**Library inventory robot: product brief**

**What and for whom**
- A self-driving robot that travels along library shelves, photographs the book spines on both sides and reports misplaced books.
- The buyer is a firm that hires such robots to libraries by the week. They travel by van, are handled by many people and get knocked.
- Volume: 100 a year.

**Shelves and building**
- Reads books whose middles lie 350 to 2,000 mm above the floor, with legible spine labels.
- Is at its top shelf height within 15 s of arriving.
- Works in aisles 800 mm wide, and turns round there with at least 100 mm clear on each side.
- Passes doors with a clear opening of 800 x 2,000 mm.
- Runs indoors on hard floor and short carpet.

**Driving**
- 1.0 m/s on the level.
- Climbs and descends ramps of 10 degrees, and holds there without power.
- Mass up to 65 kg.

**Working day**
- An 8-hour shift, two thirds of it scanning; recharged within 4 hours.
- Fits the existing dock: two sprung contacts on the centre line, 123 and 137 mm above the floor, giving 5 A at up to 29.2 V, and an infrared beacon.

**People**
- Sees obstacles ahead, and stops if its front touches something.
- Can be stopped by hand at once, and pushed away when switched off.
- Nothing raised may sink when power fails.
- Library staff operate it on the robot itself.
- The hirer changes the battery with the robot standing, using one hand tool.

---

**A tall reach through a low door**

The top lens must reach 2,000 mm, yet the robot must pass a 2,000 mm door. With 36 mm of mast above the lens, a fixed mast would stand 2,036 mm high. So the upper cameras rise and the lower ones stay put. At rest the robot is 1,871 mm high.

Each side has six 48 MP cameras: four in the tower's flank at 312, 612, 912 and 1,212 mm, and two on a mast at 1,527 and 1,835 mm. A lift of 400 mm takes the top lens to 2,235 mm. It also exceeds the 308 mm between the mast cameras, so their sweeps overlap.

**Turning in the aisle**

Two driven wheels on the middle axis turn the robot on the spot. Steered wheels would need room to swing round. The farthest point is the bumper's corner: its arc centre lies 208 mm from the turning axis and its radius is 66 mm, so the swept circle is about 548 mm. The body is 428 mm wide and 460 mm long.

**Six wheels and a ramp**

Four casters keep the tall body level. If the drive wheels were rigid too, they would hang in the air at a ramp's foot: with 338 mm between caster rows, the kink asks 169 x tan 5° = 14.8 mm of them. Springing the casters instead would let the tower and the lidar plane rock. So each drive wheel sits on a trailing arm with 15.6 mm of rise and 16.7 mm of droop.

The piece list adds up to about 59 kg without leads, so I size the running gear for 59.3 kg. A 10 degree ramp then asks 59.3 x 9.81 x sin 10° = 101 N, or 113 N with 0.2 m/s² of acceleration. The 165 mm hub motors give 2 x 5 / 0.0825 = 121 N at their rated torque. They need no gearbox, and their spring brakes close without current. Rolling drag comes on top of the 113 N and has to be measured, as only 8 N are left for it.

Grip needs tyre load, but whatever the tyres carry is taken off the casters that keep the tower upright. Two springs settle this. A soft one always presses the arm down. A stiffer helper catches on the deck once the wheel has dropped 3 mm. Each tyre bears 150 N at rest, but only 90 N once the tower has nodded 1 degree, which gives load back to the casters.

**Weight low down**

The chassis plate and the battery's tray are both 12 mm steel. The tray alone weighs 190 x 300 x 12 mm x 7.85 g/cm³, about 5.4 kg before its holes are cut, and lies 20 mm above the floor as a skid plate. Thin folded sheet would be lighter, but would raise the centre of mass, which I estimate at 405 mm. The tower is aluminium and ABS for the same reason.

**One lift for both masts**

One carriage carries both masts, so they need one motor and stay level with each other. It runs on two profile rails, driven by a Tr12 x 4 screw. At 600 rpm it climbs 40 mm/s and takes 10 s for the stroke. At 0.5 N m and 40% efficiency it lifts 0.5 x 2π / 0.004 x 0.4, about 300 N; I estimate the need at 100 N.

A belt would be faster but needs a brake: some 30 N of masts on a 20 mm pulley radius is 600 N mm, against a motor detent of 40 N mm. On the screw the same weight makes only 30 x 4 / 2π = 19 N mm, even without friction.

Rails, motor mount and bearing blocks are dowelled to one 6 mm plate. The sawn profile posts behind it therefore need no precision. A welded frame would have to be machined after welding.

**Eyes, bumper and stop**

The lidar looks through a 23 mm slot between base and tower. Behind the front window it would see only ahead. The neck's posts and cable duct shade part of its view astern, where two ultrasonic sensors help. Two depth cameras look through an infrared-clear window.

The bumper trips its switches after 1.5 mm and has 8 mm of give in all. It is a last guard at low speed; from 1 m/s the lidar and depth cameras must stop the robot. A latching button on top of the cap works a two-channel safety relay: the lift motor loses its current at once, the wheels ramp down, and 1 s later the drives lose power and the brakes close. The button stands on an aluminium bracket on the top plate, as the cap's 3 mm of ABS would give under a blow, and the cap lifts off over it. A held release button opens the brakes, also with the robot off.

**Covers at a hundred a year**

The large covers are vacuum formed in 3 mm ABS and routed. Injection tools for shells over a metre tall make no sense at this volume, and folded sheet cannot form the screen's housing. Formed parts vary in size, so the shells hang on slotted lugs. Lugs and camera bezels come by the dozen and are moulded. Light guides are printed in resin, plates and brackets are laser cut, and bearing parts are milled or turned.

**Energy and leads**

Scanning takes 60.5 W and waiting 34.5 W, so the shift averages 52 W and uses 415 Wh of the 25.6 V, 18 Ah pack's 460 Wh. The pack slides out astern after four hatch screws.

The base's leads rise through a duct with a 50 mm bore and plug in on the tower's floor. A drag chain serves the masts, whose plugs hang under the carriage. Each hub motor's lead has a free loop beside its arm.

**Building and opening it**

The base is built first, then its cover goes on, then the tower frame with lift and masts. Front sensors, window and most of the electronics follow, and shells, cap and battery close it. Front sensors leave through the window's opening, once the front shell is off to reach their screws. The power board and navigation computer are behind the front shell.

**Check against the brief**

The model below still lacks the touch-sensitive edges, larger pack, handles and lashing points asked for here; all hold up its release. So do pushing away with a flat pack and the weak stance, until each is mended or the buyer consents.

- Book heights: met, with lenses from 312 to 2,235 mm.
- Legible labels: to be tested. In an 800 mm aisle the lowest lenses stand about 200 mm from the spines, so the 300 mm pitch needs a lens of at least 74 degrees upright. I order 80 degrees, which covers 2 x 200 x tan 40° = 336 mm, so a label up to 36 mm high is whole in one picture. The robot has no shelf lighting.
- Top height in 15 s: met, 10 s plus starting and stopping.
- Aisle: met, 126 mm clear on each side when turning.
- Door: met, 428 x 1,871 mm with the masts down.
- Floors: grip and rolling on short carpet to be tested.
- Speed: met, 1.0 m/s at 116 rpm.
- Ramp: to be tested. Without power the brakes hold 2 x 6 / 0.0825 = 145 N against the slope's 101 N. On the slope it needs a tyre friction of 0.37, and at the foot the dropped wheels bear only about 73 N each, so dusty floors are a risk. It takes ramps forwards only, at 0.3 m/s with the masts down. Clearance is thin: the bumper, 77 mm ahead of the front casters' treads, passes the ramp's foot with only 3 to 4 mm to spare, and the tray passes the crest with about 5 mm. More spring load on the drive wheels would come off the casters, which can't spare it on the slope, so staff would have to sweep ramps first, which the buyer has yet to agree to.
- Mass: not shown. About 59.4 kg leaves 5.6 of the 65 kg for leads, larger pack, touch-sensitive edges, handles and lashing points, whose masses have to be added up; to be weighed.
- Shift: missed once the pack ages, and not shown with a new one, whose 0.9 x 460.8 = 415 Wh leave no margin above the tenth held back; to be tested. Scanning without a pause lasts about 7 hours. To last until it has lost a fifth, the pack needs 415 / 0.9 / 0.8 = 576 Wh. Such a larger, heavier pack, and the room for it under the deck, must be worked out.
- Charging: met by estimate, as the robot switches itself off in the dock, and staff restart it. Waiting switched on, it would draw about 1.3 of the dock's 5 A, and the 16.2 Ah of a shift would take 16.2 / 3.7 = 4.4 h. With all 5 A going into the pack they take 16.2 / 5 = 3.2 h, which leaves 0.8 h for the taper at the end; to be tested.
- Dock: met, with contacts at 123 and 137 mm and an infrared receiver.
- Obstacles: sensors fitted; stopping distances to be tested.
- Touch stop: missed above the bumper, which feels only what lies 17 to 88 mm above the floor. The front above it needs touch-sensitive edges that also stop the wheels. How they run past the screen's housing, the foremost part up there, and how much they must give has to be worked out.
- Hand stop: met. The wheels start to brake at once, and the lift motor loses its current. The 0.07 J in screw, rotor and masts then meets 70 N of friction less 30 N of weight, so the masts run on for about 2 mm; powered until the drives are cut, they could run on for 1 s, or 40 mm. The button faces up on the cap, in reach from both ends. High on the rear, a press of 56 N m / 1.19 m = 47 N could tip the robot; here a press goes down between the casters. A slanting blow still can tip it, with 56 / 1.39 = 40 N forwards; that is unsolved, like any push high up.
- Pushing away: met while the release button is held and the pack has charge. Missed with a flat pack, as the hand charger has to be plugged in first; the brakes need a release that works by hand, or the buyer's consent.
- Masts without power: met, as the detent's 40 N mm exceeds their 19 N mm on the screw.
- Operation on the robot: met, by a 15.6 inch touchscreen.
- Battery change: met, four screws with one key.
- Van and knocks: not shown. Handles and lashing points aren't in the model yet, and how tower and masts bear jolts has to be worked out.

**What stays open**

- A push high up is the weak point. Forwards, the righting moment is about 56 N m after 1 degree of nod, so 37 N at 1.5 m can tip the robot. Sideways it is no better: 582 N x 0.135 m − 90 N x 0.305 m + 150 N x 0.035 m = 56 N m. On a ramp the slope takes 582 x 0.405 x sin 10° = 41 N m of that. With the casters at their worst only 6 N m may be left, so 4 N at 1.5 m will do. Casters 20 mm farther out at each end would bring only (582 − 2 x 90) x 0.02 = 8 N m, and use 189 x tan 5° = 16.5 of the 16.7 mm of droop. So a firmer stance has to be worked out, or the buyer asked whether the robot may run only where readers are kept out, and be pushed only low down.
- At full stroke the mast guides sit only 36 mm above the masts' feet. Camera steadiness then rests on the runners, and is to be tested.
- The base cover is one tub. A cracked one means taking off the tower, which is a real burden on hired machines; how to split it has to be worked out.

design.py (build123d, millimetres) builds the pieces and their assembly, and ends with product, the parts list, where each made piece names the folder of its shop programs. Its other words: bodies: what moves as one, the first standing still; joins: how the copies of a body hold; joints: a tree, each at 0 in the pose drawn; flexible: thin and springy; stops: copies that meet at the end of a range; couples: gears, screws, belts and cables; followers: pushed along until they touch; rolls: how it runs on the floor; springs: their two ends; cables: drawn only; order: each copy with the way it comes from, and how far; show: about six seconds of the product at work; along: threaded on before the wire is fixed; yearly: how many are made in a year; spec: the ratings, loads, sizes and flows of such a product; drives: what moves each axis; tools: tool points with their payload; unit: two parts of one bought reducer or screw. Part 1 of 4:

FILE: design.py
import functools
import math

from build123d import *

# The robot drives toward -y, and x = y = 0 lies midway between the drive wheels.


def sin(a):
    return math.sin(math.radians(a))


def cos(a):
    return math.cos(math.radians(a))


def tan(a):
    return math.tan(math.radians(a))


def grid(a, b, x=0.0, y=0.0):
    return [(x + i * a / 2, y + j * b / 2) for i in (1, -1) for j in (1, -1)]


def pair(a, x=0.0, y=0.0):
    return [(x + a / 2, y), (x - a / 2, y)]


def both_sides(points):
    return [(side * x, y) for side in (1, -1) for x, y in points]


def ring_of(count, radius, first=0):
    return [(radius * cos(first + 360 * i / count), radius * sin(first + 360 * i / count)) for i in range(count)]


WIDTH, HEIGHT = 428, 1871
PITCH = {3: 0.5, 4: 0.7, 5: 0.8, 6: 1}  # ISO metric coarse
CLEAR = {3: 3.4, 4: 4.5, 5: 5.5, 6: 6.6}  # ISO 273 medium
CLINCH = {3: 4.2, 4: 5.4}  # holes for self-clinching nuts
SHEET = 2  # brackets and trays
WALL = 3  # all formed covers
DRAFT = 0.75  # of moulded pieces
SEAM = 0.6  # gap round what is let into a cover
BOND = 0.2  # glue line
WAIST_R = 600  # where the sides, which toe in to both ends, meet

# Base cover
BASE_Z0, BASE_Z1 = 25, 187
BASE_PLAN = (202.5, 217, 60, 900, 1.5)  # half width, half length, corner radius, bow of front and rear, toe-in of the sides
BASE_DRAFT, BASE_EDGE_R = 1.2, 7
ARCH_Y, ARCH_HALF, ARCH_TOP, ARCH_R, ARCH_SLOPE, ARCH_BLEND, ARCH_ROOT_R = 10, 97, 132, 36, 58, 10, 20  # the swell over each wheel
WINDOW_HALF, WINDOW_Z0, WINDOW_R, WINDOW_LEAN = 147, 100, 28, 2.5
WINDOW_FOLD, WINDOW_BACK, WINDOW_BACK_HALF = -195, -160, 133  # it folds back over the top, and narrows
SILL_W, SILL_L, SILL_R = 20, 270, 3  # a strip behind its lower seam backs it
LEDGE_L, LEDGE_FRONT, LEDGE_REAR, WINDOW_HOLES = 262, -190, -144, pair(248, 0, -152)  # it is the base's service panel: a ledge under its fold takes two screws
LEDGE_Z = BASE_Z1 - 2 * WALL - BOND / 4
LIGHT_MIDDLE, LIGHT_SWEEP, LIGHT_R, LIGHT_W, LIGHT_Z, LIGHT_PROUD = 38, 52, 55, 16, 176, 0.5  # corner lights
SKIRT_REAR_Y, SKIRT_FRONT_Y, SKIRT_REAR_Z, SKIRT_FRONT_Z = 96, -138, 36, 47  # the small screws low on each side
SKIRT_FOOT, SKIRT_HOLE, SKIRT_LEG, SKIRT_W = 22, 15, 40, 14  # their brackets
COVER_HOLES = grid(240, 210, 0, 5)
RIM_NOTCH_X, RIM_NOTCH_Y, RIM_NOTCH_FOOT, RIM_NOTCH_L, RIM_NOTCH_Z = 100, 176, 65, 54, 46  # the rim is cut away where the casters swing
GATE_W, GATE_TOP, GATE_R = 220, 176, 8  # the opening in the rear, down through the rim

# Chassis
# It and the battery's tray are the two heavy plates that keep the tall robot's weight low; the casters stand as far ahead and astern as they can swivel.
CHASSIS_Z, CHASSIS_T, CHASSIS_INSET, CHASSIS_FRONT, CHASSIS_THREAD = 67, 12, 8, -203, 7
CHASSIS_TOP = CHASSIS_Z + CHASSIS_T
DECK_Z, DECK_T, DECK_W, DECK_FRONT, DECK_REAR = 160, 6, 284, -163, 150  # the tyres rise past its edges, also on a fork that is bolted askew
DECK_TOP = DECK_Z + DECK_T
DECK_POSTS, DECK_POST_D, PILLAR_THREAD = grid(184, 236), 20, 16
CASTERS, CASTER_PLATE, CASTER_PITCH, CASTER_D, CASTER_TRAIL = grid(270, 338), 48, 36, 50, 14
NECK_POSTS, NECK_POST_D = both_sides([(60, -25), (120, 22), (55, 125)]), 25
DUCT_Y, DUCT_D, DUCT_SPIGOT, DUCT_BORE = 110, 60, 56, 50
FRONT_WAYS, LIDAR_WAY, ANTENNA_WAY, WAY_D = pair(182, 0, -154), (30, 50), (0, 90), 16  # holes for leads, with grommets
LEAD_CLIP, LEAD_CLIP_TAB = (101, -74), 10  # holds each hub motor's lead before its loop
LEAD_NOTCH_L, LEAD_NOTCH_W, LEAD_NOTCH_R, LEAD_NOTCH_Y = 52, 26, 6, 2  # about the axle's end; the lead sinks into it when the wheel drops
GUARD_T, GUARD_SEAT, GUARD_LIP, GUARD_END, GUARD_GAP = 3, 5.5, 1.5, 110, 0.5  # a rubber guard overhangs the notch's cut edge; the bridge's feet are cut back round it

# Bumper: it leads the screen's chin by about its travel and the crush of its buffers together
BUMPER_Z0, BUMPER_Z1, BUMPER_END = 17, 88, -150
BUMPER_PROUD, BUMPER_AHEAD, BUMPER_EDGE_R, BUMPER_GAP = 6, 9, 5, 2
BUMPER_TRIP, BUMPER_TRAVEL, BUMPER_CRUSH = 1.5, 5, 3  # to its switches, to its buffers, and into those
BEAM_Y, BEAM_W, BEAM_Z0, BEAM_WAY = -212, 240, 46, 3  # a beam behind it reaches through a slot in the cover
CUSHION_X, CUSHION_W, CUSHION_T = 100, 36, 10  # rubber buffers on the beam strike the chassis plate's edge
PIN_X, PIN_Z, PIN_D, PIN_FOOT, PIN_SINK, PIN_WEB, PIN_THREAD = 66, 56, 8, 10, 2, 5, 10  # the beam slides on two sprung pins
SLIDE_Y, SLIDE_L, SLIDE_W, SLIDE_H, SLIDE_PITCH, SLIDE_ROCK = -180, 28, 30, 21, 20, 1.2  # their guide blocks, slotted so that one corner can give alone
BUMPER_SPRING = {"wire": 1, "outer": 13, "active_coils": 8, "free_length": 46, "fitted_length": SLIDE_Y - BEAM_Y}
SWITCH_SLOT, SWITCH_PITCH, SWITCH_CHEEK = 5, 19, 4
BUMPER_SWITCH_Y, BUMPER_SWITCH_SLOT, BUMPER_SWITCH_PITCH = -136, 10, 24  # the bumper's are wider: each pin's flag swings aside when it rocks

# Drive wheels on sprung trailing arms
# Each tyre bears 150 N: 59 from the soft arm spring, 36 from its own weight and 55 from a captive helper spring. The low pivot takes 0.24 of the braking force off that,
# so the brakes hold the 10 degree ramp (101 N) at a friction of 0.37, and stop on it from 0.3 m/s in 0.34 m at 0.4, in 0.13 m at 0.5.
# A helper catches on the deck when its wheel has dropped 3, and leaves 90 N on the tyre: the tower nods 1 degree, and the righting moment then rises from 43 to 56 N m.
# Parked or climbing on the ramp, it keeps 6 N m or more there, however the casters stand; the hardest stop on the ramp nods it 3 degrees. The ramp's foot asks 14.8 of the wheel's 16.7 of droop.
WHEEL_D, WHEEL_W, WHEEL_X, HUB_D = 165, 45, 170, 136
AXLE_Z, AXLE_D, AXLE_FLATS = WHEEL_D / 2, 16, 14
ARM_X, ARM_W, ARM_TOP, ARM_SWING = 129, 28, 106, 8
PIVOT_Y, PIVOT_Z, PIVOT_D, PIVOT_BOSS = -116, 28, 10, 11
BUSH_D, BUSH_L, BUSH_FLANGE = 14, 10, 1.5
FORK_GAP, FORK_EAR, FORK_L, FORK_FLOOR = ARM_W + 2 * BUSH_FLANGE + 0.4, 10, 20, 5
FORK_W = FORK_GAP + 2 * FORK_EAR
CLAMP_PITCH, CLAMP_L, CLAMP_T = 32, 46, 10
SPRING_Z, SEAT_T, SEAT_H = 102, 4, 14
ARM_SPRING = {"wire": 1.8, "outer": 22, "active_coils": 9, "free_length": 95, "fitted_length": DECK_Z - SEAT_T - SPRING_Z}
HELPER_Y, HELPER_DROP, HELPER_RISE, HELPER_FLANGE, HELPER_PILOT, HELPER_SPIGOT = -36, 2, 14, 21, 11, 15.4
HELPER_ROD, HELPER_ROD_L, HELPER_HEAD, HELPER_THREAD = 8, 40, 13, 11  # ISO 7379 shoulder screw; its head catches on the deck
SHOE_H, SHOE_SEAT, HELPER_SEAT = DECK_TOP + HELPER_DROP - HELPER_ROD_L - ARM_TOP, 14, 3
HELPER_SPRING = {"wire": 2, "outer": 20, "active_coils": 7, "free_length": 57, "fitted_length": DECK_Z - HELPER_SEAT - ARM_TOP - SHOE_SEAT}
HELPERS = pair(2 * ARM_X, 0, HELPER_Y)
PAD_T, DROOP_Y, BUMP_Y, BUMP_D, BUMP_L = 3, 58, 42, 14, 16  # rubber pads, on the chassis and under a post, end the travel

# Battery and the base's electrics
# The pack slides out astern on its tray, through the hatch; no screw or lead stands in its way.
BATTERY_W, BATTERY_L, BATTERY_H, FOAM_T, FOAM_SQUEEZE = 140, 200, 78, 4, 2  # foam with a slip film lies above it and on all four sides
BATTERY_SOCKET_UP, BATTERY_DATA_X, BATTERY_HANDLE_UP = 60, 36, 34  # all on its rear face
SOLE_W, SOLE_L, SOLE_T, SOLE_DROP, SOLE_SINK = 190, 300, 12, 35, 2.24 * 6  # its tray is the robot's skid plate too, countersunk for ISO 10642 M6
BATTERY_Z = CHASSIS_Z - SOLE_DROP
BRIDGE_Z = BATTERY_Z + BATTERY_H + FOAM_T + SHEET
TRAY_HOLES, BRIDGE_HOLES = grid(174, 180), grid(174, 90)
DRIVER_HOLES, DRIVER_Y = grid(140, 70), -155
MAGNET_SENSORS, MAGNET_PITCH = pair(48, 0, -182), 30

# Lidar and depth cameras share one bracket, which slides out ahead through the window's opening
LIDAR_Y, LIDAR_D, LIDAR_HOLES, LIDAR_FOOT = -115, 52, grid(43, 43), 56
DEPTH_Y, DEPTH_TILT, DEPTH_DROP, DEPTH_X, DEPTH_PITCH, DEPTH_HOLES = -168, 10, 33, 50, 45, pair(216, 0, -152)
DEPTH_TOP, KEY_WAY = DECK_TOP + SHEET, 9  # holes in cover and floor plate let a driver reach its screws, and the window's

# The hatch's bracket is a portal over the battery's way; its lintel carries all that looks astern
PORTAL_Y, PORTAL_T, PORTAL_HALF, PORTAL_TOP, PORTAL_FOOT, PORTAL_FEET = 203, 3, 112, 178, 24, both_sides(pair(18, 94, 187))
LINTEL_Z = BRIDGE_Z - SHEET
HATCH_T, HATCH_Z0, HATCH_HOLES, TONGUE_W, TONGUE_Z, TONGUE_WALL = 3, 41, grid(188, 13, 0, 99.5), 112, BATTERY_Z + 1, 25  # a tongue reaches in and holds the pack
REAR_SENSOR_XS, REAR_SENSOR_Z, REAR_SENSOR_D = (0, 66, -66), 160, 18  # the dock's receiver between two range sensors
CONTACT_Z, CONTACT_BLOCK = 130, (96, 20, 30)
CONTACT_HOLES, CHARGE_SOCKET = pair(84, 0, CONTACT_Z), (-68, CONTACT_Z)
CONTACT_L, CONTACT_W, CONTACT_T, CONTACT_SINK, CONTACT_PITCH, CONTACT_ZS = 68, 8, 10, 5, 48, (CONTACT_Z - 7, CONTACT_Z + 7)
# The current leaves each bar by a brass stud that stands free in the block; lug, spring washer and screw clamp metal on metal, without thread locker
STUD_L, STUD_WAY, LUG_T, LUG_REACH, WASHER_T, SPRING_WASHER_T = 20, 7.5, 0.8, 14, 0.5, 0.6

# Power board and navigation computer stand on the tower's floor, behind the front shell
NAVIGATOR_HOLES = grid(130, 80)
BOARD_W, BOARD_L, BOARD_T, BOARD_Y, BOARD_LIFT, BOARD_HOLES = 200, 100, 1.6, -138, 8, grid(190, 90) + grid(80, 90, 12)
SOCKETS = {"battery": (-90, -5), "charger": (-76, 4), "charge socket": (-62, 6), "tower": (-38, 4), "lift": (78, 6), "wheels": (90, -5),
           "main switch": (-48.5, 26), "navigator": (-23.75, 26), "safety relay": (-2, 26), "release": (-39.75, 35), "brakes": (80, 35),
           "ring": (12, 44.5), "right tip": (20, 44.5), "left tip": (28, 44.5), "left corner": (66, 44.5), "right corner": (74, 44.5)}
FUSE_AT = (-78, -23)

# Tower shells: height, half width, half length, corner radius, bow of front and rear
TOWER_ROWS = [(200, 202, 215, 52, 900), (760, 189, 205, 88, 430), (1320, 176, 185, 125, 210)]
TOWER_DRAFT = 3
FLANK_LEAN = math.degrees(math.atan((TOWER_ROWS[0][1] - TOWER_ROWS[2][1]) / (TOWER_ROWS[2][0] - TOWER_ROWS[0][0])))
TRIM_Z, TRIM_T, TRIM_W = 210, 5, 20
SHELL_Z0, SHELL_Z1 = TRIM_Z + TRIM_T, 1296
STRIP_W, STRIP_T, STRIP_SINK = 62, 2, 0.5
SHELL_EDGE = STRIP_W / 2 + 0.8
LUG_ZS, LUG_X, LUG_L, LUG_SLOT = [262 + 500 * i for i in range(3)], 24.5, 24, (7.8, 3.8)  # slotted, so that a shell may be 2 longer or shorter
INLET_ZS, INLET_L, OUTLET_ZS, OUTLET_L, VENT_W = range(330, 440, 12), 120, range(910, 1040, 12), 64, 5

# Screen and its housing
SCREEN_AT, SCREEN_LEAN = (0, -188, 1045), 10
GLASS_W, GLASS_H, GLASS_R, GLASS_GAP, PANEL_W, PANEL_H = 232, 386, 8, 1, 194, 344
SCREEN_DEPTH, VESA_HOLES = 33, grid(100, 100)  # VESA 100
HOUSING_W, HOUSING_H, HOUSING_R, HOUSING_FLARE = 270, 426, 28, 20
HOUSING_EDGE_R, HOUSING_ROOT_R = 12, 14
BROW_FROM, BROW_SLOPE, BROW_R = 206, 54, 8

# Light ring
RING_Z, RING_D, DISC_D = 625, 102, 82
DISH_Y, DISH_D, DISH_SLOPE, DISH_EDGE_R = -203.5, 112, 55, 10
RING_LAMPS = 8
RING_BOARD_D, RING_BOARD_SINK, RING_HOLES = 110, 11, ring_of(3, 25, 90)
LAMP_L, LAMP_W, LAMP_T, LAMP_SOCKET_X, LIGHT_LAMP_X = 26, 12, 1, -2.5, 42  # lamp board of tips and corners, with a socket on its back

# Tower frame
FLOOR_Z, FLOOR_T = SHELL_Z0 + 0.5, 6
FLOOR_TOP = FLOOR_Z + FLOOR_T
POST_X, POST_Y, POST_W, POST_L, POST_LENGTH, POST_THREAD = 80, 72, 20, 40, 1075, 18  # profile with slot 6: 20 x 40 behind, where the lift hangs, and 20 x 20 in front
POST_NEAR, POST_FAR, POST_SIDE, POST_SLOT = POST_Y - POST_L / 2, POST_Y + POST_L / 2, POST_X + POST_W / 2, POST_Y - POST_W / 2
POST_BORES = both_sides([(POST_X, y) for y in (POST_SLOT + POST_W, POST_SLOT, -POST_SLOT)])
RAIL_T, RAIL_W, RAIL_DEPTH, RAIL_SINK, RAIL_TAB, RAIL_TAB_HOLE, RAIL_TAB_PITCH = SHEET, 66, 16, 8, 36, 25, 30
BRACE_Z, BRACE_H, BRACE_HOLES, HUB_HOLES = 610, 160, grid(2 * POST_SLOT, 130), [(0, 58), (0, -58)]
TRAY_Z, TRAY_W, TRAY_H, TRAY_POST_HOLES = 490, 230, 400, grid(2 * POST_X, 370)
COMPUTER_UP, COMPUTER_HOLES, CONVERTER_UP, CONVERTER_HOLES, STEPPER_UP, STEPPER_HOLES = -95, grid(198, 90), 30, pair(86), 125, pair(112)
PANEL_Y, PANEL_Z, PANEL_HIGH, PANEL_HALF, PANEL_POST_HOLES = 176, 1062, 326, 58, grid(2 * POST_X, 286)
MAIN_Z, FAN_Z, SPEAKER_Z, FAN_HOLES, SPEAKER_HOLES = 1080, 1005, 935, grid(50, 50), grid(44, 44)
PUSH_BUTTONS = pair(48, 0, 1135)  # reset and brake release
BUTTONS = [(0, MAIN_Z), *PUSH_BUTTONS]
BUTTON_HOLE, STOP_HOLE, MAIN_HOLE = 22.3, 44, 34  # IEC 60947-5-1, 22 mm; and the holes in cap and shell
SCREEN_POST_ZS = (985, 1085)
SAFETY_AT, SAFETY_H, SAFETY_HOLES = (-160, 100), 110, [(0, 56), (0, -56)]  # the safety relay, on the floor plate

TOP_Z, TOP_T, BEAD = FLOOR_TOP + POST_LENGTH, 5, 1.5
TOP_TOP = TOP_Z + TOP_T
TOP_RIM = 20  # round the plate's four windows
CAP_POST, CAP_HOLES, CAP_SPOT_D, CAP_SPOT = 55, grid(90, 140), 9, 0.5
CAP_Z0, CAP_Z1, CAP_ROUND = TOP_TOP + 0.3, TOP_TOP + CAP_POST + WALL, 53
STOP_Y, STOP_HIGH, STOP_HALF, STOP_FEET, STOP_WAY = 45, CAP_POST - 3, 30, grid(80, 24), (30, 85)  # the stop button's bracket, astern of the antenna, and the hole for its lead

# Masts
MAST_X, MAST_W, MAST_L, MAST_FLANK_R, MAST_NOSE_R = 85.5, 35, 60, 52, 8
MAST_WALL, MAST_SKIN = 2, 1.5  # of the flat and of the round side
TIP_H = 6
MAST_LENGTH, MAST_PORTS, MAST_WAY_X = 1000, [(5, 12), (5, -12)], MAST_X + 20
MAST_Z0 = HEIGHT - TIP_H - MAST_LENGTH
GUIDE_H, GUIDE_PLAY, GUIDE_FLOAT, WIPER_W, WIPER_T, WIPER_SQUEEZE = 18, 0.6, 1, 3.8, 3, 0.5  # a guide centres on its mast before it is screwed down
GUIDE_HOLES = [(x, way * y) for x, y in ((-4.5, 35.5), (38, 33)) for way in (1, -1)]

# Shelf cameras
BEZEL_D, LENS_D = 52, 14
FLANK_CAMERAS, STRIP_SCREW_UP = [312 + 300 * i for i in range(4)], 33
MAST_CAMERAS, MAST_SCREW_PITCH = [1527, 1835], 41
CAMERA_BOARD, CAMERA_HOLES = 32, [(14, 14), (-14, -14)]  # board camera with an M12 x 0.5 lens
FLANK_BOARD_SINK, MAST_BOARD_X, SCOOP_X, RAIL_PORT_D = 22, 13, 17, 49.5
FLANGE_W, FLANGE_L, FLANGE_T, FLANGE_HOLES = 36, 76, 2.5, [(11, 31), (-11, -31)]  # of a flank bezel, behind the strip

# Lift
STROKE, OVERRUN, LEAD = 400, 2, 4  # Tr12 x 4 (P2)
CARRIAGE_H, CARRIAGE_FLANGE, CARRIAGE_WEB, CARRIAGE_HALF = 50, 12, 8.5, 121
CARRIAGE_Z = MAST_Z0 - CARRIAGE_H
LIFT_Y, LIFT_T, LIFT_Z0, LIFT_Z1 = MAST_L / 2 + 16, 6, 715, TOP_Z
LIFT_WAIST, LIFT_NOTCHES = 60, [(757, 837), (880, 983), (1027, 1240)]
LIFT_POST_HOLES = both_sides([(POST_X, 735 + 270 * i) for i in range(3)])
WAY_X, WAY_Z, WAY_L, WAY_HOLES = 45, 800, 470, [15 + 40 * i for i in range(12)]  # MGN15 rail
DOWEL_D, DOWEL_PITCH, DOWEL_DEPTH = 3, 48, 8  # ISO 2338; each rail lies against two, and each block of the screw sits on two
DOWEL_PRESS, DOWEL_SLIP, DOWEL_FLOAT = 2.98, 3.02, 1  # a block takes one dowel in a hole, and the other in a slot that points at it
RUNNER_UP, RUNNER_HOLES = 18.5, grid(25, 25)  # MGN15H block
NUT_D, NUT_FLANGE, NUT_HOLES = 22, 5, ring_of(4, 16, 45)
BUFFER_H, BUFFERS, TOP_BUFFERS = 15, pair(48, 0, 25), pair(40, 0, 20)
THRUST_TOP, THRUST_H, BEARING_D, BEARING_W, JOURNAL_D = CARRIAGE_Z - OVERRUN - BUFFER_H, 20, 22, 7, 8
RETAINER_HOLES, BLOCK_HALF, BLOCK_PITCH = grid(24, 24), 30, 30
STEADY_Z, STEADY_H = MAST_Z0 + STROKE + OVERRUN + 3, 14
MOTOR_Z, MOUNT_T, MOTOR_PILOT, MOTOR_HOLES = 723, 10, 38.1, grid(47.14, 47.14)  # NEMA 23
COUPLING_Z, COUPLING_L, SPACER_L = 734, 30, 7
COUPLERS, COUPLER_D, COUPLER_HEAD, COUPLER_L, COUPLER_NUT = pair(144, 0, -18), 16, 6.5, 25, 5  # sockets that face down, with their leads potted in on top
PLUG_D, PLUG_L, PLUG_GRIP = 18.5, 55, 7  # each mast's plug hangs under the carriage
MAST_WAY_W = 22  # the open slot under each mast, which their plug passes
FLAG_X, FLAG_Z = 76, MAST_Z0 - CARRIAGE_FLANGE / 2
CHAIN_MOVING, CHAIN_FIXED, CHAIN_HOLES, ANCHOR_ZS = (10, 835), (-50, 1045), [(0, 7), (0, -7)], (1027, 1063)

UP, DOWN, AHEAD, ASTERN, LEFT, RIGHT = (0, 0, 1), (0, 0, -1), (0, -1, 0), (0, 1, 0), (1, 0, 0), (-1, 0, 0)
STANDING, HANGING = (Align.CENTER, Align.CENTER, Align.MIN), (Align.CENTER, Align.CENTER, Align.MAX)
SCREEN = Plane(SCREEN_AT, LEFT, (0, -cos(SCREEN_LEAN), sin(SCREEN_LEAN)))
ARCH = Plane((WIDTH / 2, ARCH_Y, BASE_Z0), ASTERN, (cos(BASE_DRAFT), 0, sin(BASE_DRAFT)))
FLANK_X = TOWER_ROWS[0][1] - (FLOOR_TOP - TOWER_ROWS[0][0]) * tan(FLANK_LEAN) - SHELL_EDGE * tan(TOWER_DRAFT)
FLANK = Plane((FLANK_X, 0, FLOOR_TOP), ASTERN, (cos(FLANK_LEAN), 0, sin(FLANK_LEAN)))  # through the edges of both shells
DEPTH = Plane((0, DEPTH_Y - DEPTH_DROP * sin(DEPTH_TILT), DEPTH_TOP - DEPTH_DROP * cos(DEPTH_TILT)), LEFT, (0, -cos(DEPTH_TILT), sin(DEPTH_TILT)))


# ---------------------------------------------------------------- features that many pieces share

def level(z, points):
    return [(x, y, z) for x, y in points]


def upright(y, points):
    return [(x, y, z) for x, z in points]


def moved(points, x, y):
    return [(a + x, b + y) for a, b in points]


def facing(way, spots):
    """A place at each spot, with its z along way."""
    return [Plane(spot, z_dir=way).location for spot in spots]


def holes(way, spots, d, depth):
    """Holes into a face that looks along way."""
    with Locations(*facing(way, spots)):
        Cylinder(d / 2, depth, align=HANGING, mode=Mode.SUBTRACT)


def tapped(way, spots, m, depth):
    """Blind threads, drilled two pitches deeper."""
    holes(way, spots, m, depth)
    holes(way, spots, m - PITCH[m], depth + 2 * PITCH[m])


def seat(way, spot, d, depth):
    """A bore with a lead-in of 0.5."""
    holes(way, [spot], d, depth)
    with Locations(*facing(way, [spot])):
        Cone(d / 2, d / 2 + 0.5, 0.5, align=HANGING, mode=Mode.SUBTRACT)


def bosses(way, spots, d, height):
    with Locations(*facing(way, spots)):
        Cylinder(d / 2, height, align=STANDING)


def tapering(spots, d, z0, z1, angle=DRAFT, mode=Mode.ADD):
    """Round features with draft; d is the diameter at z0."""
    with Locations(*level(z0, spots)):
        Cone(d / 2, d / 2 + (z1 - z0) * tan(angle), z1 - z0, align=STANDING, mode=mode)


def block(x0, x1, y0, y1, z0, z1, mode=Mode.ADD):
    with Locations((x0, y0, z0)):
        Box(x1 - x0, y1 - y0, z1 - z0, align=Align.MIN, mode=mode)


def rounded(w, l, r, x=0.0, y=0.0, on=Plane.XY):
    with BuildSketch(on) as outline:
        with Locations((x, y)):
            RectangleRounded(w, l, r)
    return outline.sketch


def outline_of(points, on=Plane.XY):
    with BuildSketch(on) as outline:
        Polygon(*points, align=None)
    return outline.sketch


def turn(points):
    """Revolves a profile of (radius, z) about z."""
    revolve(outline_of(points, Plane.XZ), Axis.Z)


def folded(points, t, on):
    """Section of a sheet that lies left of the line through points; its bends have an inside radius of t."""
    line = [Vector(p) for p in points]
    lefts = [(b - a).normalized().rotate(Axis.Z, 90) for a, b in zip(line, line[1:])]
    back = [p + (a + b) * (t / (1 + a.dot(b))) for p, a, b in zip(line, lefts[:1] + lefts, lefts + lefts[-1:])]
    with BuildSketch(on) as section:
        Polygon(*line, *back[::-1], align=None)
        for p, q, a, b in zip(line[1:], back[1:], lefts, lefts[1:]):
            for corner, r in zip((p, q), (2 * t, t) if a.cross(b).Z > 0 else (t, 2 * t)):
                fillet(section.vertices().sort_by_distance(corner)[0], r)
    return section.sketch


def corner_centre(half_w, half_l, corner, bow, toe):
    """Centre of the front left corner's arc, which touches the side and the bowed front."""
    x0, y0, t = half_w - corner / cos(toe), bow - half_l, tan(toe)
    p, q = (x0 * t - y0) / (1 + t * t), (x0 ** 2 + y0 ** 2 - (bow - corner) ** 2) / (1 + t * t)
    y = -p - math.sqrt(p * p - q)
    return Vector(x0 + y * t, y)


def plan(half_w, half_l, corner, bow, toe, inset=0.0, whole=False):
    """Outline seen from above: the front half, or the whole."""
    centre, r, out = corner_centre(half_w, half_l, corner, bow, toe), corner - inset, Vector(cos(toe), -sin(toe))
    waist = Vector(half_w - WAIST_R / cos(toe), 0) + out * (WAIST_R - inset) if whole else Vector(half_w - inset / cos(toe), 0)
    left = [centre + (centre - Vector(0, bow - half_l)).normalized() * r, centre + out * r, waist]
    points = [Vector(-p.X, p.Y) for p in left[::-1]] + left
    with BuildSketch() as outline:
        with BuildLine():
            for way in (1, -1) if whole else (1,):
                a, b, c, d, e, f = (p * way for p in points)
                Line(a, b)
                RadiusArc(b, c, -r)
                RadiusArc(c, d, inset - bow)
                RadiusArc(d, e, -r)
                Line(e, f)
                if whole:
                    RadiusArc(f, -a, inset - WAIST_R)
                else:
                    Line(f, a)
        make_face()
    return outline.sketch


def tower_row(z):
    """The tower's sizes at a height, on the parabola through its three rows."""
    heights = [row[0] for row in TOWER_ROWS]
    weights = [math.prod((z - b) / (a - b) for b in heights if b != a) for a in heights]
    return [sum(w * row[i] for w, row in zip(weights, TOWER_ROWS)) for i in range(1, 5)]


def tower_plan(z, inset=0.0, whole=False):
    return plan(*tower_row(z), TOWER_DRAFT, inset, whole)


# ---------------------------------------------------------------- outer bodies of the covers

@functools.cache
def tower_body(inset):
    """Half of the tower, toward -y."""
    with BuildPart() as body:
        loft([Pos(0, 0, z) * plan(*row, TOWER_DRAFT, inset) for z, *row in TOWER_ROWS])
    return body.part


@functools.cache
def front_body(inset):
    """The front half with the screen's housing, the brow above it and the dish of the light ring."""
    face = SCREEN.offset(-inset)
    less = inset / cos(HOUSING_FLARE) - inset * tan(HOUSING_FLARE)
    with BuildPart() as housing:
        with BuildSketch(face.offset(0.6)):
            RectangleRounded(HOUSING_W - 2 * less, HOUSING_H - 2 * less, HOUSING_R - less)
        extrude(amount=-110, taper=-HOUSING_FLARE)
        fillet(housing.faces().sort_by(Axis(face.origin, face.z_dir))[-1].edges(), HOUSING_EDGE_R - inset)
    with BuildPart() as body:
        add(tower_body(inset))
        add(housing.part)
        fillet(new_edges(tower_body(inset), housing.part, combined=body.part), HOUSING_ROOT_R + inset)
        whole, top, foot = body.part, BROW_FROM + inset * tan(BROW_SLOPE / 2), -HOUSING_H * 0.6
        with BuildSketch(Plane(face.origin, face.y_dir, face.x_dir)) as brow:
            Polygon((foot, 0), (top, 0), (top + 80 * cos(BROW_SLOPE), 80 * sin(BROW_SLOPE)), (foot, 80 * sin(BROW_SLOPE)), align=None)
            fillet(brow.vertices().group_by(Axis.Y)[0].sort_by(Axis.X)[-1], BROW_R + inset)
        recess = extrude(amount=WIDTH / 2, both=True, mode=Mode.SUBTRACT)
        fillet(new_edges(whole, recess, combined=body.part), BROW_R - 1 - inset)
        with BuildSketch(Plane.XZ.offset(-DISH_Y - inset)):
            with Locations((0, RING_Z)):
                Circle(DISH_D / 2 + inset * tan((90 - DISH_SLOPE) / 2))
        whole = body.part
        dish = extrude(amount=15, taper=-DISH_SLOPE, mode=Mode.SUBTRACT)
        fillet(new_edges(whole, dish, combined=body.part), DISH_EDGE_R - inset)
    return body.part


def base_inset(z):
    return (z - BASE_Z0) * tan(BASE_DRAFT)


def drafted(z0, z1, inset, edge):
    """The base's outline from z0 to z1, drafted, with a round top edge."""
    with BuildPart() as body:
        with BuildSketch(Plane.XY.offset(z0)):
            add(plan(*BASE_PLAN, inset + base_inset(z0), whole=True))
        extrude(amount=z1 - z0, taper=BASE_DRAFT)
        fillet(body.faces().sort_by(Axis.Z)[-1].edges(), edge)
    return body.part


@functools.cache
def base_body(inset):
    """The base with its two wheel arches; it runs on below the cover's rim."""
    less, low = inset * tan((90 - ARCH_SLOPE) / 2), BASE_Z0 - 10
    with BuildPart() as arch:
        with BuildSketch(ARCH.offset(-inset)):
            RectangleRounded(2 * (ARCH_HALF - less), 2 * (ARCH_TOP - BASE_Z0 - less), ARCH_R - less)
        extrude(amount=-22, taper=-ARCH_SLOPE)
        fillet(arch.faces().sort_by(Axis.X)[-1].edges(), ARCH_BLEND - inset)
        split(bisect_by=Plane.XY.offset(low))
        mirror(about=Plane.YZ)
    with BuildPart() as body:
        tub = drafted(low, BASE_Z1 - inset, inset, BASE_EDGE_R - inset)
        add(tub)
        add(arch.part)
        fillet([edge for edge in new_edges(tub, arch.part, combined=body.part) if edge.center().Z > low + 1], ARCH_ROOT_R + inset)
    return body.part


@functools.cache
def bumper_body(inset):
    return Pos(0, -BUMPER_AHEAD) * drafted(BUMPER_Z0 - 10, BUMPER_Z1 - inset, inset - BUMPER_PROUD, BUMPER_EDGE_R - inset)


@functools.cache
def cap_body(inset):
    """A dome whose flank is a quarter round; it runs on below the cap's rim."""
    low = CAP_Z0 - 10
    with BuildPart() as body:
        with BuildSketch(Plane.XY.offset(low)):
            add(tower_plan(CAP_Z0, inset, whole=True))
        extrude(amount=CAP_Z1 - inset - low, taper=3)
        fillet(body.faces().sort_by(Axis.Z)[-1].edges(), CAP_ROUND - inset)
    return body.part


def mast_section(inset=0.0):
    """Flat toward the robot's middle at x = 0, rounded toward the shelf."""
    with BuildSketch() as section:
        with Locations((0, MAST_L / 2 - MAST_FLANK_R)):
            Circle(MAST_FLANK_R - inset)
        with Locations((0, MAST_FLANK_R - MAST_L / 2)):
            Circle(MAST_FLANK_R - inset, mode=Mode.INTERSECT)
        with Locations((MAST_W / 2, 0)):
            Rectangle(MAST_W - 2 * inset, 2 * MAST_L, mode=Mode.INTERSECT)
        fillet(section.vertices().group_by(Axis.X)[-1], MAST_NOSE_R - inset)
        fillet(section.vertices().group_by(Axis.X)[0], max(2.5 - inset, 1))
    return section.sketch


def window_front(grow):
    """The window's outline seen from ahead."""
    half, z0 = WINDOW_HALF + grow, WINDOW_Z0 - grow
    with BuildSketch(Plane.XZ) as outline:
        foot, top = half - (BASE_Z1 - z0) * tan(WINDOW_LEAN), half + 10 * tan(WINDOW_LEAN)
        Polygon((-foot, z0), (foot, z0), (top, BASE_Z1 + 10), (-top, BASE_Z1 + 10), align=None)
        fillet(outline.vertices().group_by(Axis.Y)[0], WINDOW_R + grow)
    return outline.sketch


def window_top(grow):
    """The window's outline seen from above."""
    slope = (WINDOW_HALF - WINDOW_BACK_HALF) / (WINDOW_BACK - WINDOW_FOLD)
    half = lambda y: WINDOW_HALF + grow * math.hypot(1, slope) - (y - WINDOW_FOLD) * slope
    front, back = -BASE_PLAN[1] - 10, WINDOW_BACK + grow
    with BuildSketch() as outline:
        Polygon((-half(front), front), (half(front), front), (half(back), back), (-half(back), back), align=None)
        fillet(outline.vertices().group_by(Axis.Y)[-1], 8 + grow)
    return outline.sketch


def window_room(grow):
    with BuildPart() as room:
        extrude(window_front(grow), WIDTH, dir=AHEAD)
        extrude(window_top(grow), 2 * BASE_Z1, dir=UP, mode=Mode.INTERSECT)
    return room.part


def light_outline(grow):
    """A corner light seen from above, about the corner's centre and its own middle."""
    with BuildSketch() as outline:
        SlotArc(Edge.make_circle(LIGHT_R, start_angle=-LIGHT_SWEEP / 2, end_angle=LIGHT_SWEEP / 2), LIGHT_W + 2 * grow)
    return outline.sketch


def along_flank(z):
    return (z - FLOOR_TOP) / cos(FLANK_LEAN)


CORNER = corner_centre(*BASE_PLAN)
CORNERS = [Pos(CORNER.X, CORNER.Y) * Rot(0, 0, -LIGHT_MIDDLE), Pos(-CORNER.X, CORNER.Y) * Rot(0, 0, 180 + LIGHT_MIDDLE)]
HALF_TURNS = [Location(), Rot(0, 0, 180)]
MASTS = [half * Pos(MAST_X, 0) for half in HALF_TURNS]
FLANKS = [half * FLANK.location for half in HALF_TURNS]
SKIRT_X = base_inset(CHASSIS_Z) + WALL
SKIRTS = [  # each bracket's place, and the height of the screw that goes into it
    *((Pos(side * (WIDTH / 2 - SKIRT_X), SKIRT_REAR_Y, CHASSIS_Z) * Rot(0, 0, 90 - side * 90), SKIRT_REAR_Z) for side in (1, -1)),
    *((Pos(side * (BASE_PLAN[0] + SKIRT_FRONT_Y * tan(BASE_PLAN[4]) - SKIRT_X), SKIRT_FRONT_Y, CHASSIS_Z) * Rot(0, 0, 90 - side * (90 + BASE_PLAN[4])), SKIRT_FRONT_Z) for side in (1, -1))]
SKIRT_SCREWS = [at * Rot(0, 90 - BASE_DRAFT, 0) * Pos((CHASSIS_Z - z) / cos(BASE_DRAFT), 0, WALL) for at, z in SKIRTS]
SKIRT_FEET = [tuple((at * Pos(-SKIRT_HOLE, 0)).position)[:2] for at, z in SKIRTS]
CLIP_HOLES = both_sides([(LEAD_CLIP[0] - LEAD_CLIP_TAB, LEAD_CLIP[1])])
CASTER_HOLES = [hole for x, y in CASTERS for hole in grid(CASTER_PITCH, CASTER_PITCH, x, y)]
FORK_HOLES = both_sides(pair(FORK_GAP + FORK_EAR, ARM_X, PIVOT_Y))
SLIDE_HOLES = both_sides(pair(SLIDE_PITCH, PIN_X, SLIDE_Y + SLIDE_L / 2))
BUMPER_SWITCH_HOLES = both_sides(pair(BUMPER_SWITCH_PITCH, PIN_X, BUMPER_SWITCH_Y))
MAGNET_HOLES = [(x, y + way * MAGNET_PITCH / 2) for x, y in MAGNET_SENSORS for way in (1, -1)]
RAIL_FEET = grid(2 * (FLANK_X - RAIL_TAB_HOLE / cos(FLANK_LEAN)), RAIL_TAB_PITCH)
RAIL_HEADS = grid(2 * (RAIL_FEET[0][0] - POST_LENGTH * tan(FLANK_LEAN)), RAIL_TAB_PITCH)
LUG_HOLES = both_sides([(LUG_X, along_flank(z)) for z in LUG_ZS])
CAMERA_PORTS = [(0, along_flank(z)) for z in FLANK_CAMERAS]
STRIP_HOLES = moved(CAMERA_PORTS, 0, STRIP_SCREW_UP)
BEZEL_HOLES = [hole for port in CAMERA_PORTS for hole in moved(FLANGE_HOLES, *port)]
WAY_SCREWS = both_sides([(WAY_X, WAY_Z + z) for z in WAY_HOLES[::2] + WAY_HOLES[-1:]])
WAY_DOWELS = both_sides([(WAY_X - 7.5 - DOWEL_D / 2, WAY_Z + z) for z in (35, WAY_L - 35)])
LIFT_SWITCHES = [(FLAG_X, FLAG_Z - OVERRUN), (FLAG_X, FLAG_Z + STROKE + OVERRUN)]  # each trips 0.5 past the stroke, and stays so up to the buffer
LIFT_SWITCH_HOLES = [hole for x, z in LIFT_SWITCHES for hole in pair(SWITCH_PITCH, x, z)]
BLOCK_ZS = (MOTOR_Z + MOUNT_T / 2, THRUST_TOP - THRUST_H / 2, STEADY_Z + STEADY_H / 2)
BLOCK_HOLES, BLOCK_DOWELS = ([hole for z in BLOCK_ZS for hole in pair(pitch, 0, z)] for pitch in (BLOCK_PITCH, DOWEL_PITCH))
CARRIAGE_HOLES = both_sides(moved(RUNNER_HOLES, WAY_X, RUNNER_UP))
CHASSIS_THREADS = [  # blind: the face that they are in, their size and their places
    (DOWN, 4, SLIDE_HOLES + SKIRT_FEET), (DOWN, 3, BUMPER_SWITCH_HOLES + MAGNET_HOLES),
    (UP, 4, BRIDGE_HOLES + moved(DRIVER_HOLES, 0, DRIVER_Y) + PORTAL_FEET + CLIP_HOLES)]


# ---------------------------------------------------------------- covers

def caster_notches():
    """Each runs out at 45 degrees, square through the corner's wall."""
    x, y, end = RIM_NOTCH_X + RIM_NOTCH_FOOT, RIM_NOTCH_Y, RIM_NOTCH_Y + RIM_NOTCH_L
    with BuildSketch() as notches:
        Polygon((RIM_NOTCH_X, y), (x, y), (x + RIM_NOTCH_L, end), (RIM_NOTCH_X, end), align=None)
        fillet(notches.vertices(), 7)
        mirror(about=Plane.YZ)
        mirror(about=Plane.XZ)
    return notches.sketch


def rim_opening(w, top, r):
    """Seen from ahead; it runs out below the rim."""
    low = BASE_Z0 - 2 * r
    return rounded(w, top - low, r, 0, (top + low) / 2, Plane.XZ)


def beam_slot():
    return rim_opening(BEAM_W + 2 * BEAM_WAY, CHASSIS_TOP + BEAM_WAY, 4)


def gate_outline():
    return rim_opening(GATE_W + 2 * SEAM, GATE_TOP, GATE_R)


def lidar_slot():
    """Open toward the window, for the lidar's head to slide through."""
    with BuildSketch() as slot:
        SlotCenterPoint((0, (LIDAR_Y + WINDOW_BACK) / 2), (0, LIDAR_Y), LIDAR_D + 2)
    return slot.sketch


def make_base_cover():
    with BuildPart() as cover:
        add(base_body(0))
        split(bisect_by=Plane.XY.offset(BASE_Z0))
        add(base_body(WALL), mode=Mode.SUBTRACT)
        add(window_room(SEAM), mode=Mode.SUBTRACT)
        for corner in CORNERS:
            extrude(corner * Pos(0, 0, LIGHT_Z) * light_outline(BOND), 20, dir=UP, mode=Mode.SUBTRACT)
        holes(UP, level(BASE_Z1, NECK_POSTS), NECK_POST_D + 2, WALL)
        holes(UP, level(BASE_Z1, [(0, DUCT_Y)]), DUCT_D + 2, WALL)
        extrude(Pos(0, 0, BASE_Z1) * lidar_slot(), WALL, dir=DOWN, mode=Mode.SUBTRACT)
        holes(UP, level(BASE_Z1, HELPERS), HELPER_HEAD + 3, WALL)
        holes(UP, level(BASE_Z1, DEPTH_HOLES), KEY_WAY, WALL)
        holes(UP, level(BASE_Z1, COVER_HOLES + WINDOW_HOLES), CLEAR[4], WALL)
        extrude(beam_slot(), WIDTH, dir=AHEAD, mode=Mode.SUBTRACT)
        extrude(gate_outline(), WIDTH, dir=ASTERN, mode=Mode.SUBTRACT)
        extrude(caster_notches(), RIM_NOTCH_Z, dir=UP, mode=Mode.SUBTRACT)
        with Locations(*SKIRT_SCREWS):
            Cylinder(CLEAR[3] / 2, 3 * WALL, mode=Mode.SUBTRACT)
    return cover.part


def make_hatch():
    face, wall, top = PORTAL_Y + HATCH_T, BATTERY_L / 2 + FOAM_T, LINTEL_Z - 1
    tongue = [(wall, TONGUE_Z + TONGUE_WALL), (wall, TONGUE_Z), (face, TONGUE_Z), (face, top)]
    with BuildPart() as hatch:
        extrude(folded(tongue, HATCH_T, Plane.YZ), TONGUE_W / 2, both=True)
        extrude(rounded(GATE_W, top - HATCH_Z0, 3, 0, (top + HATCH_Z0) / 2, Plane.XZ.offset(-face)), HATCH_T)
        holes(ASTERN, upright(face, HATCH_HOLES), CLEAR[4], HATCH_T)
    return hatch.part


def make_window():
    with BuildPart() as window:
        add(drafted(BASE_Z0, BASE_Z1, 0, BASE_EDGE_R))
        add(window_room(0), mode=Mode.INTERSECT)
        add(drafted(BASE_Z0, BASE_Z1 - WALL, WALL, BASE_EDGE_R - WALL), mode=Mode.SUBTRACT)
    return window.part


def make_window_sill():
    with BuildPart() as sill:
        add(drafted(BASE_Z0, BASE_Z1, WALL + BOND / 2, 1))
        extrude(rounded(SILL_L, SILL_W, SILL_R, 0, WINDOW_Z0, Plane.XZ), WIDTH, dir=AHEAD, mode=Mode.INTERSECT)
        add(drafted(BASE_Z0, BASE_Z1, 2 * WALL + BOND / 2, 1), mode=Mode.SUBTRACT)
    return sill.part


def make_window_ledge():
    with BuildPart() as ledge:
        extrude(rounded(LEDGE_L, LEDGE_REAR - LEDGE_FRONT, SILL_R, 0, (LEDGE_REAR + LEDGE_FRONT) / 2), WALL)
        holes(DOWN, level(0, WINDOW_HOLES), CLEAR[4], WALL)
    return ledge.part


def lamp_seat(at):
    """A recess for the lamp board, with room above it for its parts."""
    with Locations(at):
        Box(LAMP_W + 0.6, LAMP_L + 0.6, 2 * (LAMP_T + 0.5), mode=Mode.SUBTRACT)
        Box(LAMP_W, LAMP_L - 4, 8, mode=Mode.SUBTRACT)


def make_corner_light():
    outer, top = BASE_PLAN[2] - base_inset(BASE_Z1) + LIGHT_PROUD, BASE_Z1 + LIGHT_PROUD - LIGHT_Z - BOND
    with BuildPart() as light:
        Cylinder(outer, top, align=STANDING)
        fillet(light.edges().sort_by(Axis.Z)[-1], BASE_EDGE_R)
        extrude(light_outline(0), top, dir=UP, mode=Mode.INTERSECT)
        block(34, 49, -15, 15, 0, BASE_Z1 - WALL - LIGHT_Z - 2 * BOND)  # reaches under the cover's top
        lamp_seat((LIGHT_LAMP_X, 0))
    return light.part


def bumper_lip():
    return Pos(0, 1 - BUMPER_TRAVEL - BUMPER_CRUSH) * plan(*BASE_PLAN, base_inset(BUMPER_Z1) - BUMPER_GAP, whole=True)


def make_bumper():
    with BuildPart() as bumper:
        add(bumper_body(0))
        split(bisect_by=Plane.XY.offset(BUMPER_Z0))
        split(bisect_by=Plane.XZ.offset(-BUMPER_END))
        add(bumper_body(WALL), mode=Mode.SUBTRACT)
        extrude(bumper_lip(), 2 * BUMPER_Z1, dir=UP, mode=Mode.SUBTRACT)
    return bumper.part


def half_shell(body):
    with BuildPart() as shell:
        add(body(0))
        split(bisect_by=Plane.XY.offset(SHELL_Z0))
        split(bisect_by=Plane.XY.offset(SHELL_Z1), keep=Keep.BOTTOM)
        split(bisect_by=Plane.XZ.offset(SHELL_EDGE))
        add(body(WALL), mode=Mode.SUBTRACT)
    return shell.part


def screen_opening():
    return rounded(GLASS_W + 2 * GLASS_GAP, GLASS_H + 2 * GLASS_GAP, GLASS_R + GLASS_GAP, on=SCREEN)


def make_front_shell():
    with BuildPart() as shell:
        add(half_shell(front_body))
        extrude(screen_opening(), 2 * WALL, both=True, mode=Mode.SUBTRACT)
        holes(AHEAD, [(0, DISH_Y - WALL, RING_Z)], RING_D + 2 * SEAM, 3 * WALL)
    return shell.part


def rear_openings():
    """Vents, and the holes for the buttons and the main switch."""
    with BuildSketch(Plane.XZ) as openings:
        for heights, length in ((INLET_ZS, INLET_L), (OUTLET_ZS, OUTLET_L)):
            with Locations(*[(0, z) for z in heights]):
                SlotOverall(length, VENT_W)
        with Locations((0, MAIN_Z), *PUSH_BUTTONS):
            Circle(MAIN_HOLE / 2)
    return openings.sketch


def make_rear_shell():
    with BuildPart() as shell:
        add(half_shell(tower_body))
        extrude(rear_openings(), WIDTH, dir=AHEAD, mode=Mode.SUBTRACT)
    return shell.part


def make_foot_trim():
    """The teal edge under each shell; it is the flange that hooks under the tower's floor."""
    with BuildPart() as trim:
        extrude(tower_plan(SHELL_Z0), TRIM_T, dir=UP)
        extrude(tower_plan(SHELL_Z0, TRIM_W), TRIM_T, dir=UP, mode=Mode.SUBTRACT)
        split(bisect_by=Plane.XZ.offset(SHELL_EDGE))
    return trim.part

def lug_lines():
    """Underside and top of a lug: a tab for the camera rail, joggled up to the shell's inside."""
    reach, edge, top = 18, SHELL_EDGE - LUG_X, RAIL_SINK - WALL - BOND / 2
    end = top - reach * tan(TOWER_DRAFT)
    return [(-5.5, 0), (edge + 0.5, 0), (edge + 3, top - 2.8), (edge + reach, end - 2.6)], [(edge + reach, end), (edge + 0.5, top), (edge - 1.5, 3), (-5.5, 3)]


def make_shell_lug():
    under, over = lug_lines()
    with BuildPart() as lug:
        extrude(outline_of(under + over, Plane.XZ), LUG_L / 2, both=True)
        with BuildSketch():
            SlotOverall(*LUG_SLOT, rotation=90)
        extrude(amount=3, mode=Mode.SUBTRACT)
    return lug.part


def make_side_strip():
    with BuildPart() as strip:
        block(-STRIP_W / 2, STRIP_W / 2, along_flank(TRIM_Z), along_flank(SHELL_Z1), 0, STRIP_T)
        holes(DOWN, level(0, CAMERA_PORTS), BEZEL_D + SEAM, STRIP_T)
        holes(DOWN, level(0, STRIP_HOLES), CLEAR[3], STRIP_T)
    return strip.part


def make_cap():
    with BuildPart() as cap:
        add(cap_body(0))
        split(bisect_by=Plane.XY.offset(CAP_Z0))
        add(cap_body(WALL), mode=Mode.SUBTRACT)
        for mast in MASTS:
            extrude(mast * Pos(0, 0, CAP_Z0) * mast_section(-1.5), 100, dir=UP, mode=Mode.SUBTRACT)
        holes(UP, level(CAP_Z1, CAP_HOLES), CLEAR[4], WALL)
        holes(UP, level(CAP_Z1, CAP_HOLES), CAP_SPOT_D, CAP_SPOT)
        holes(UP, level(CAP_Z1, [(0, STOP_Y)]), STOP_HOLE, WALL)
    return cap.part


def make_light_ring():
    inner, outer, flange, bonded = DISC_D / 2 + 0.2, RING_D / 2, RING_BOARD_D / 2, -WALL - 0.7 * BOND
    with BuildPart() as ring:
        turn([(inner, 1), (outer, 1), (outer, bonded), (flange - 2.5, bonded), (flange, bonded - 1), (flange, -RING_BOARD_SINK),
              (outer, -RING_BOARD_SINK), (outer, -6), (inner - 3, -6), (inner - 3, -3), (inner, -3)])
        fillet(ring.faces().sort_by(Axis.Z)[-1].edges(), 1.5)
    return ring.part


def make_ring_disc():
    with BuildPart() as disc:
        turn([(0, 4), (DISC_D / 2, 4), (DISC_D / 2, -3), (DISC_D / 2 - 4, -3), (DISC_D / 2 - 4, 1), (0, 1)])
        fillet(disc.faces().sort_by(Axis.Z)[-1].edges(), 4)
        bosses(DOWN, level(1, RING_HOLES), 7, RING_BOARD_SINK + 1)
        holes(DOWN, level(-RING_BOARD_SINK, RING_HOLES), 2.5, 10)
    return disc.part


def lens_port(face, board):
    """A flared mouth at z = face, and two screw bosses for a camera whose board lies at z = board."""
    holes(UP, [(0, 0, face)], LENS_D + 1, WALL + 1)
    with Locations((0, 0, face)):
        Cone((LENS_D + 1) / 2, LENS_D - 2, 2, align=HANGING, mode=Mode.SUBTRACT)
    tapering(CAMERA_HOLES, 4.4, board, face - WALL + 0.5)
    tapering(CAMERA_HOLES, 1.8, board, board + 6, -DRAFT, Mode.SUBTRACT)


def make_flank_bezel():
    face, back, bore = RAIL_SINK - STRIP_SINK, RAIL_SINK - FLANK_BOARD_SINK, BEZEL_D - 5.4
    with BuildPart() as bezel:
        tapering([(0, 0)], BEZEL_D, 0, face, -DRAFT)
        tapering([(0, 0)], RAIL_PORT_D - 0.4, -2, 0)  # pilot
        extrude(rounded(FLANGE_W, FLANGE_L, 5), FLANGE_T)
        tapering([(0, STRIP_SCREW_UP)], 8.5, 0, face - STRIP_T, -DRAFT)  # the strip lies on it
        tapering([(0, STRIP_SCREW_UP), *FLANGE_HOLES], CLEAR[3], 0, face, mode=Mode.SUBTRACT)
        tapering([(0, 0)], bore, -2, face - WALL, -DRAFT, Mode.SUBTRACT)
        lens_port(face, back)
    return bezel.part


def mast_skin(inset):
    """The mast's body about a camera; z points at the shelf, from the mast's flat side."""
    with BuildPart() as body:
        extrude(Plane((0, 0, 0), UP, ASTERN) * mast_section(inset), BEZEL_D, both=True)
    return body.part


def make_mast_bezel():
    """A plug that lies flush in the mast's rounded side."""
    back = SCOOP_X + 0.2
    with BuildPart() as hollow:
        tapering([(0, 0)], BEZEL_D - 5.8, back, MAST_W, -DRAFT)
        add(mast_skin(WALL), mode=Mode.INTERSECT)
    with BuildPart() as bezel:
        tapering([(0, 0)], BEZEL_D - 0.3, back, MAST_W, -DRAFT)
        add(hollow.part, mode=Mode.SUBTRACT)
        tapering(pair(MAST_SCREW_PITCH), 6, MAST_WALL, MAST_W)
        tapering(pair(MAST_SCREW_PITCH), 2.4, MAST_WALL, MAST_WALL + 22, -DRAFT, Mode.SUBTRACT)
        lens_port(MAST_W, MAST_BOARD_X)
        add(mast_skin(0), mode=Mode.INTERSECT)
    return bezel.part


def mast_profile():
    with BuildSketch() as hollow:
        add(mast_section(MAST_SKIN))
        Rectangle(2 * MAST_WALL, MAST_L, mode=Mode.SUBTRACT)
    with BuildSketch() as profile:
        add(mast_section())
        add(hollow.sketch, mode=Mode.SUBTRACT)
        with Locations(*MAST_PORTS):  # screw ports
            RectangleRounded(8, 8, 3)
            Circle((4 - PITCH[4]) / 2, mode=Mode.SUBTRACT)
    return profile.sketch


def make_mast():
    with BuildPart() as mast:
        extrude(mast_profile(), MAST_LENGTH, dir=UP)
        holes(DOWN, level(0, MAST_PORTS), 4, 16)
        for z in MAST_CAMERAS:
            holes(LEFT, [(MAST_W, 0, z - MAST_Z0)], BEZEL_D, MAST_W - SCOOP_X)
            screws = [(0, way * MAST_SCREW_PITCH / 2, z - MAST_Z0) for way in (1, -1)]
            holes(RIGHT, screws, CLEAR[3], MAST_WALL)
            with Locations(*facing(RIGHT, screws)):
                Cone(CLEAR[3] / 2, 3, 3 - CLEAR[3] / 2, align=HANGING, mode=Mode.SUBTRACT)
    return mast.part


def make_mast_tip():
    with BuildPart() as tip:
        extrude(mast_section(-1), TIP_H, dir=UP)
        fillet(tip.faces().sort_by(Axis.Z)[-1].edges(), 1.5)
        bosses(DOWN, level(0, MAST_PORTS), 3.1, 6)  # pegs for the screw ports
        lamp_seat((SCOOP_X, 0))
    return tip.part


# ---------------------------------------------------------------- the base's frame and running gear

def lead_notch(side, grow=0.0):
    return rounded(LEAD_NOTCH_L + 2 * grow, LEAD_NOTCH_W + 2 * grow, LEAD_NOTCH_R + grow, side * (ARM_X - ARM_W / 2), LEAD_NOTCH_Y)


def make_lead_guard():
    with BuildPart() as guard:
        with BuildSketch():
            add(lead_notch(1, GUARD_SEAT))
            add(lead_notch(1, -GUARD_LIP), mode=Mode.SUBTRACT)
            Rectangle(2 * GUARD_END, WIDTH, mode=Mode.INTERSECT)
        extrude(amount=GUARD_T)
    return guard.part


def make_chassis_plate():
    with BuildPart() as plate:
        with BuildSketch():
            add(plan(*BASE_PLAN, CHASSIS_INSET, whole=True))
            with Locations(*[foot for foot in SKIRT_FEET if foot[1] > 0]):  # ears for the brackets in the wheel arches
                RectangleRounded(16, 16, 4)
            with Locations((0, CHASSIS_FRONT - 10)):  # room for the bumper's beam
                Rectangle(WIDTH, 20, mode=Mode.SUBTRACT)
            with Locations(*pair(2 * CUSHION_X + 30, 0, BEAM_Y + CUSHION_T + BUMPER_TRAVEL - 10)):  # the faces that its buffers strike
                RectangleRounded(CUSHION_W + 42, 20, 4, mode=Mode.SUBTRACT)
            with Locations((0, PORTAL_Y + 9)):  # room for the hatch
                Rectangle(WIDTH, 20, mode=Mode.SUBTRACT)
            with Locations((0, BATTERY_L / 2)):  # the battery's well, open astern
                RectangleRounded(BATTERY_W + 2 * FOAM_T, 2 * (BATTERY_L + FOAM_T), 6, mode=Mode.SUBTRACT)
            with Locations(*pair(2 * WHEEL_X + 20, 0, -1)):
                RectangleRounded(WHEEL_W + 26, WHEEL_D + 18, 4, mode=Mode.SUBTRACT)
            for side in (1, -1):
                add(lead_notch(side), mode=Mode.SUBTRACT)
            with Locations(*pair(2 * ARM_X + 20, 0, -24)):
                RectangleRounded(ARM_W + 26, 138, 4, mode=Mode.SUBTRACT)
        extrude(amount=CHASSIS_T)
        holes(DOWN, level(0, FRONT_WAYS), WAY_D, CHASSIS_T)
        holes(DOWN, level(0, DECK_POSTS), CLEAR[6], CHASSIS_T)
        holes(DOWN, level(0, FORK_HOLES), CLEAR[5], CHASSIS_T)
        holes(DOWN, level(0, TRAY_HOLES), 6, CHASSIS_T)
        holes(DOWN, level(0, CASTER_HOLES), 5, CHASSIS_T)
        for way, m, spots in CHASSIS_THREADS:
            tapped(way, level(CHASSIS_T * (way == UP), spots), m, CHASSIS_THREAD)
    return plate.part


def make_deck():
    with BuildPart() as deck:
        extrude(rounded(DECK_W, DECK_REAR - DECK_FRONT, 20, 0, (DECK_REAR + DECK_FRONT) / 2), DECK_T)
        holes(DOWN, level(0, [(0, DUCT_Y)]), DUCT_SPIGOT + 0.3, DECK_T)
        holes(DOWN, level(0, [LIDAR_WAY]), WAY_D, DECK_T)
        holes(DOWN, level(0, DECK_POSTS + NECK_POSTS), CLEAR[6], DECK_T)
        holes(DOWN, level(0, pair(2 * ARM_X) + pair(2 * ARM_X, 0, BUMP_Y)), CLEAR[5], DECK_T)
        holes(DOWN, level(0, HELPERS), HELPER_PILOT + 0.2, DECK_T)
        extrude(rounded(LIDAR_FOOT, 2 * LIDAR_FOOT, 4, 0, LIDAR_Y - LIDAR_FOOT / 2), DECK_T, mode=Mode.SUBTRACT)  # for the heads of the lidar's screws
        holes(DOWN, level(0, COVER_HOLES + DEPTH_HOLES + WINDOW_HOLES), 4, DECK_T)
    return deck.part


def pillar(d, length):
    """A turned pillar with an M6 thread in each end."""
    with BuildPart() as post:
        Cylinder(d / 2, length, align=STANDING)
        chamfer(post.edges().filter_by(GeomType.CIRCLE), 0.5)
        tapped(DOWN, [(0, 0, 0)], 6, PILLAR_THREAD)
        tapped(UP, [(0, 0, length)], 6, PILLAR_THREAD)
    return post.part


def make_deck_post():
    return pillar(DECK_POST_D, DECK_Z - CHASSIS_TOP)


def make_neck_post():
    return pillar(NECK_POST_D, FLOOR_Z - DECK_TOP)


def make_cable_duct():
    """Leads the harness through the lidar's slot, and pilots the tower on the deck."""
    bore, spigot, high = DUCT_BORE / 2, DUCT_SPIGOT / 2, FLOOR_Z - DECK_TOP - 0.1
    with BuildPart() as duct:
        turn([(bore, -DECK_T), (spigot - 1, -DECK_T), (spigot, 1 - DECK_T), (spigot, 0), (DUCT_D / 2, 0), (DUCT_D / 2, high), (spigot, high),
              (spigot, high + FLOOR_T - 1), (spigot - 1, high + FLOOR_T), (bore, high + FLOOR_T)])
    return duct.part
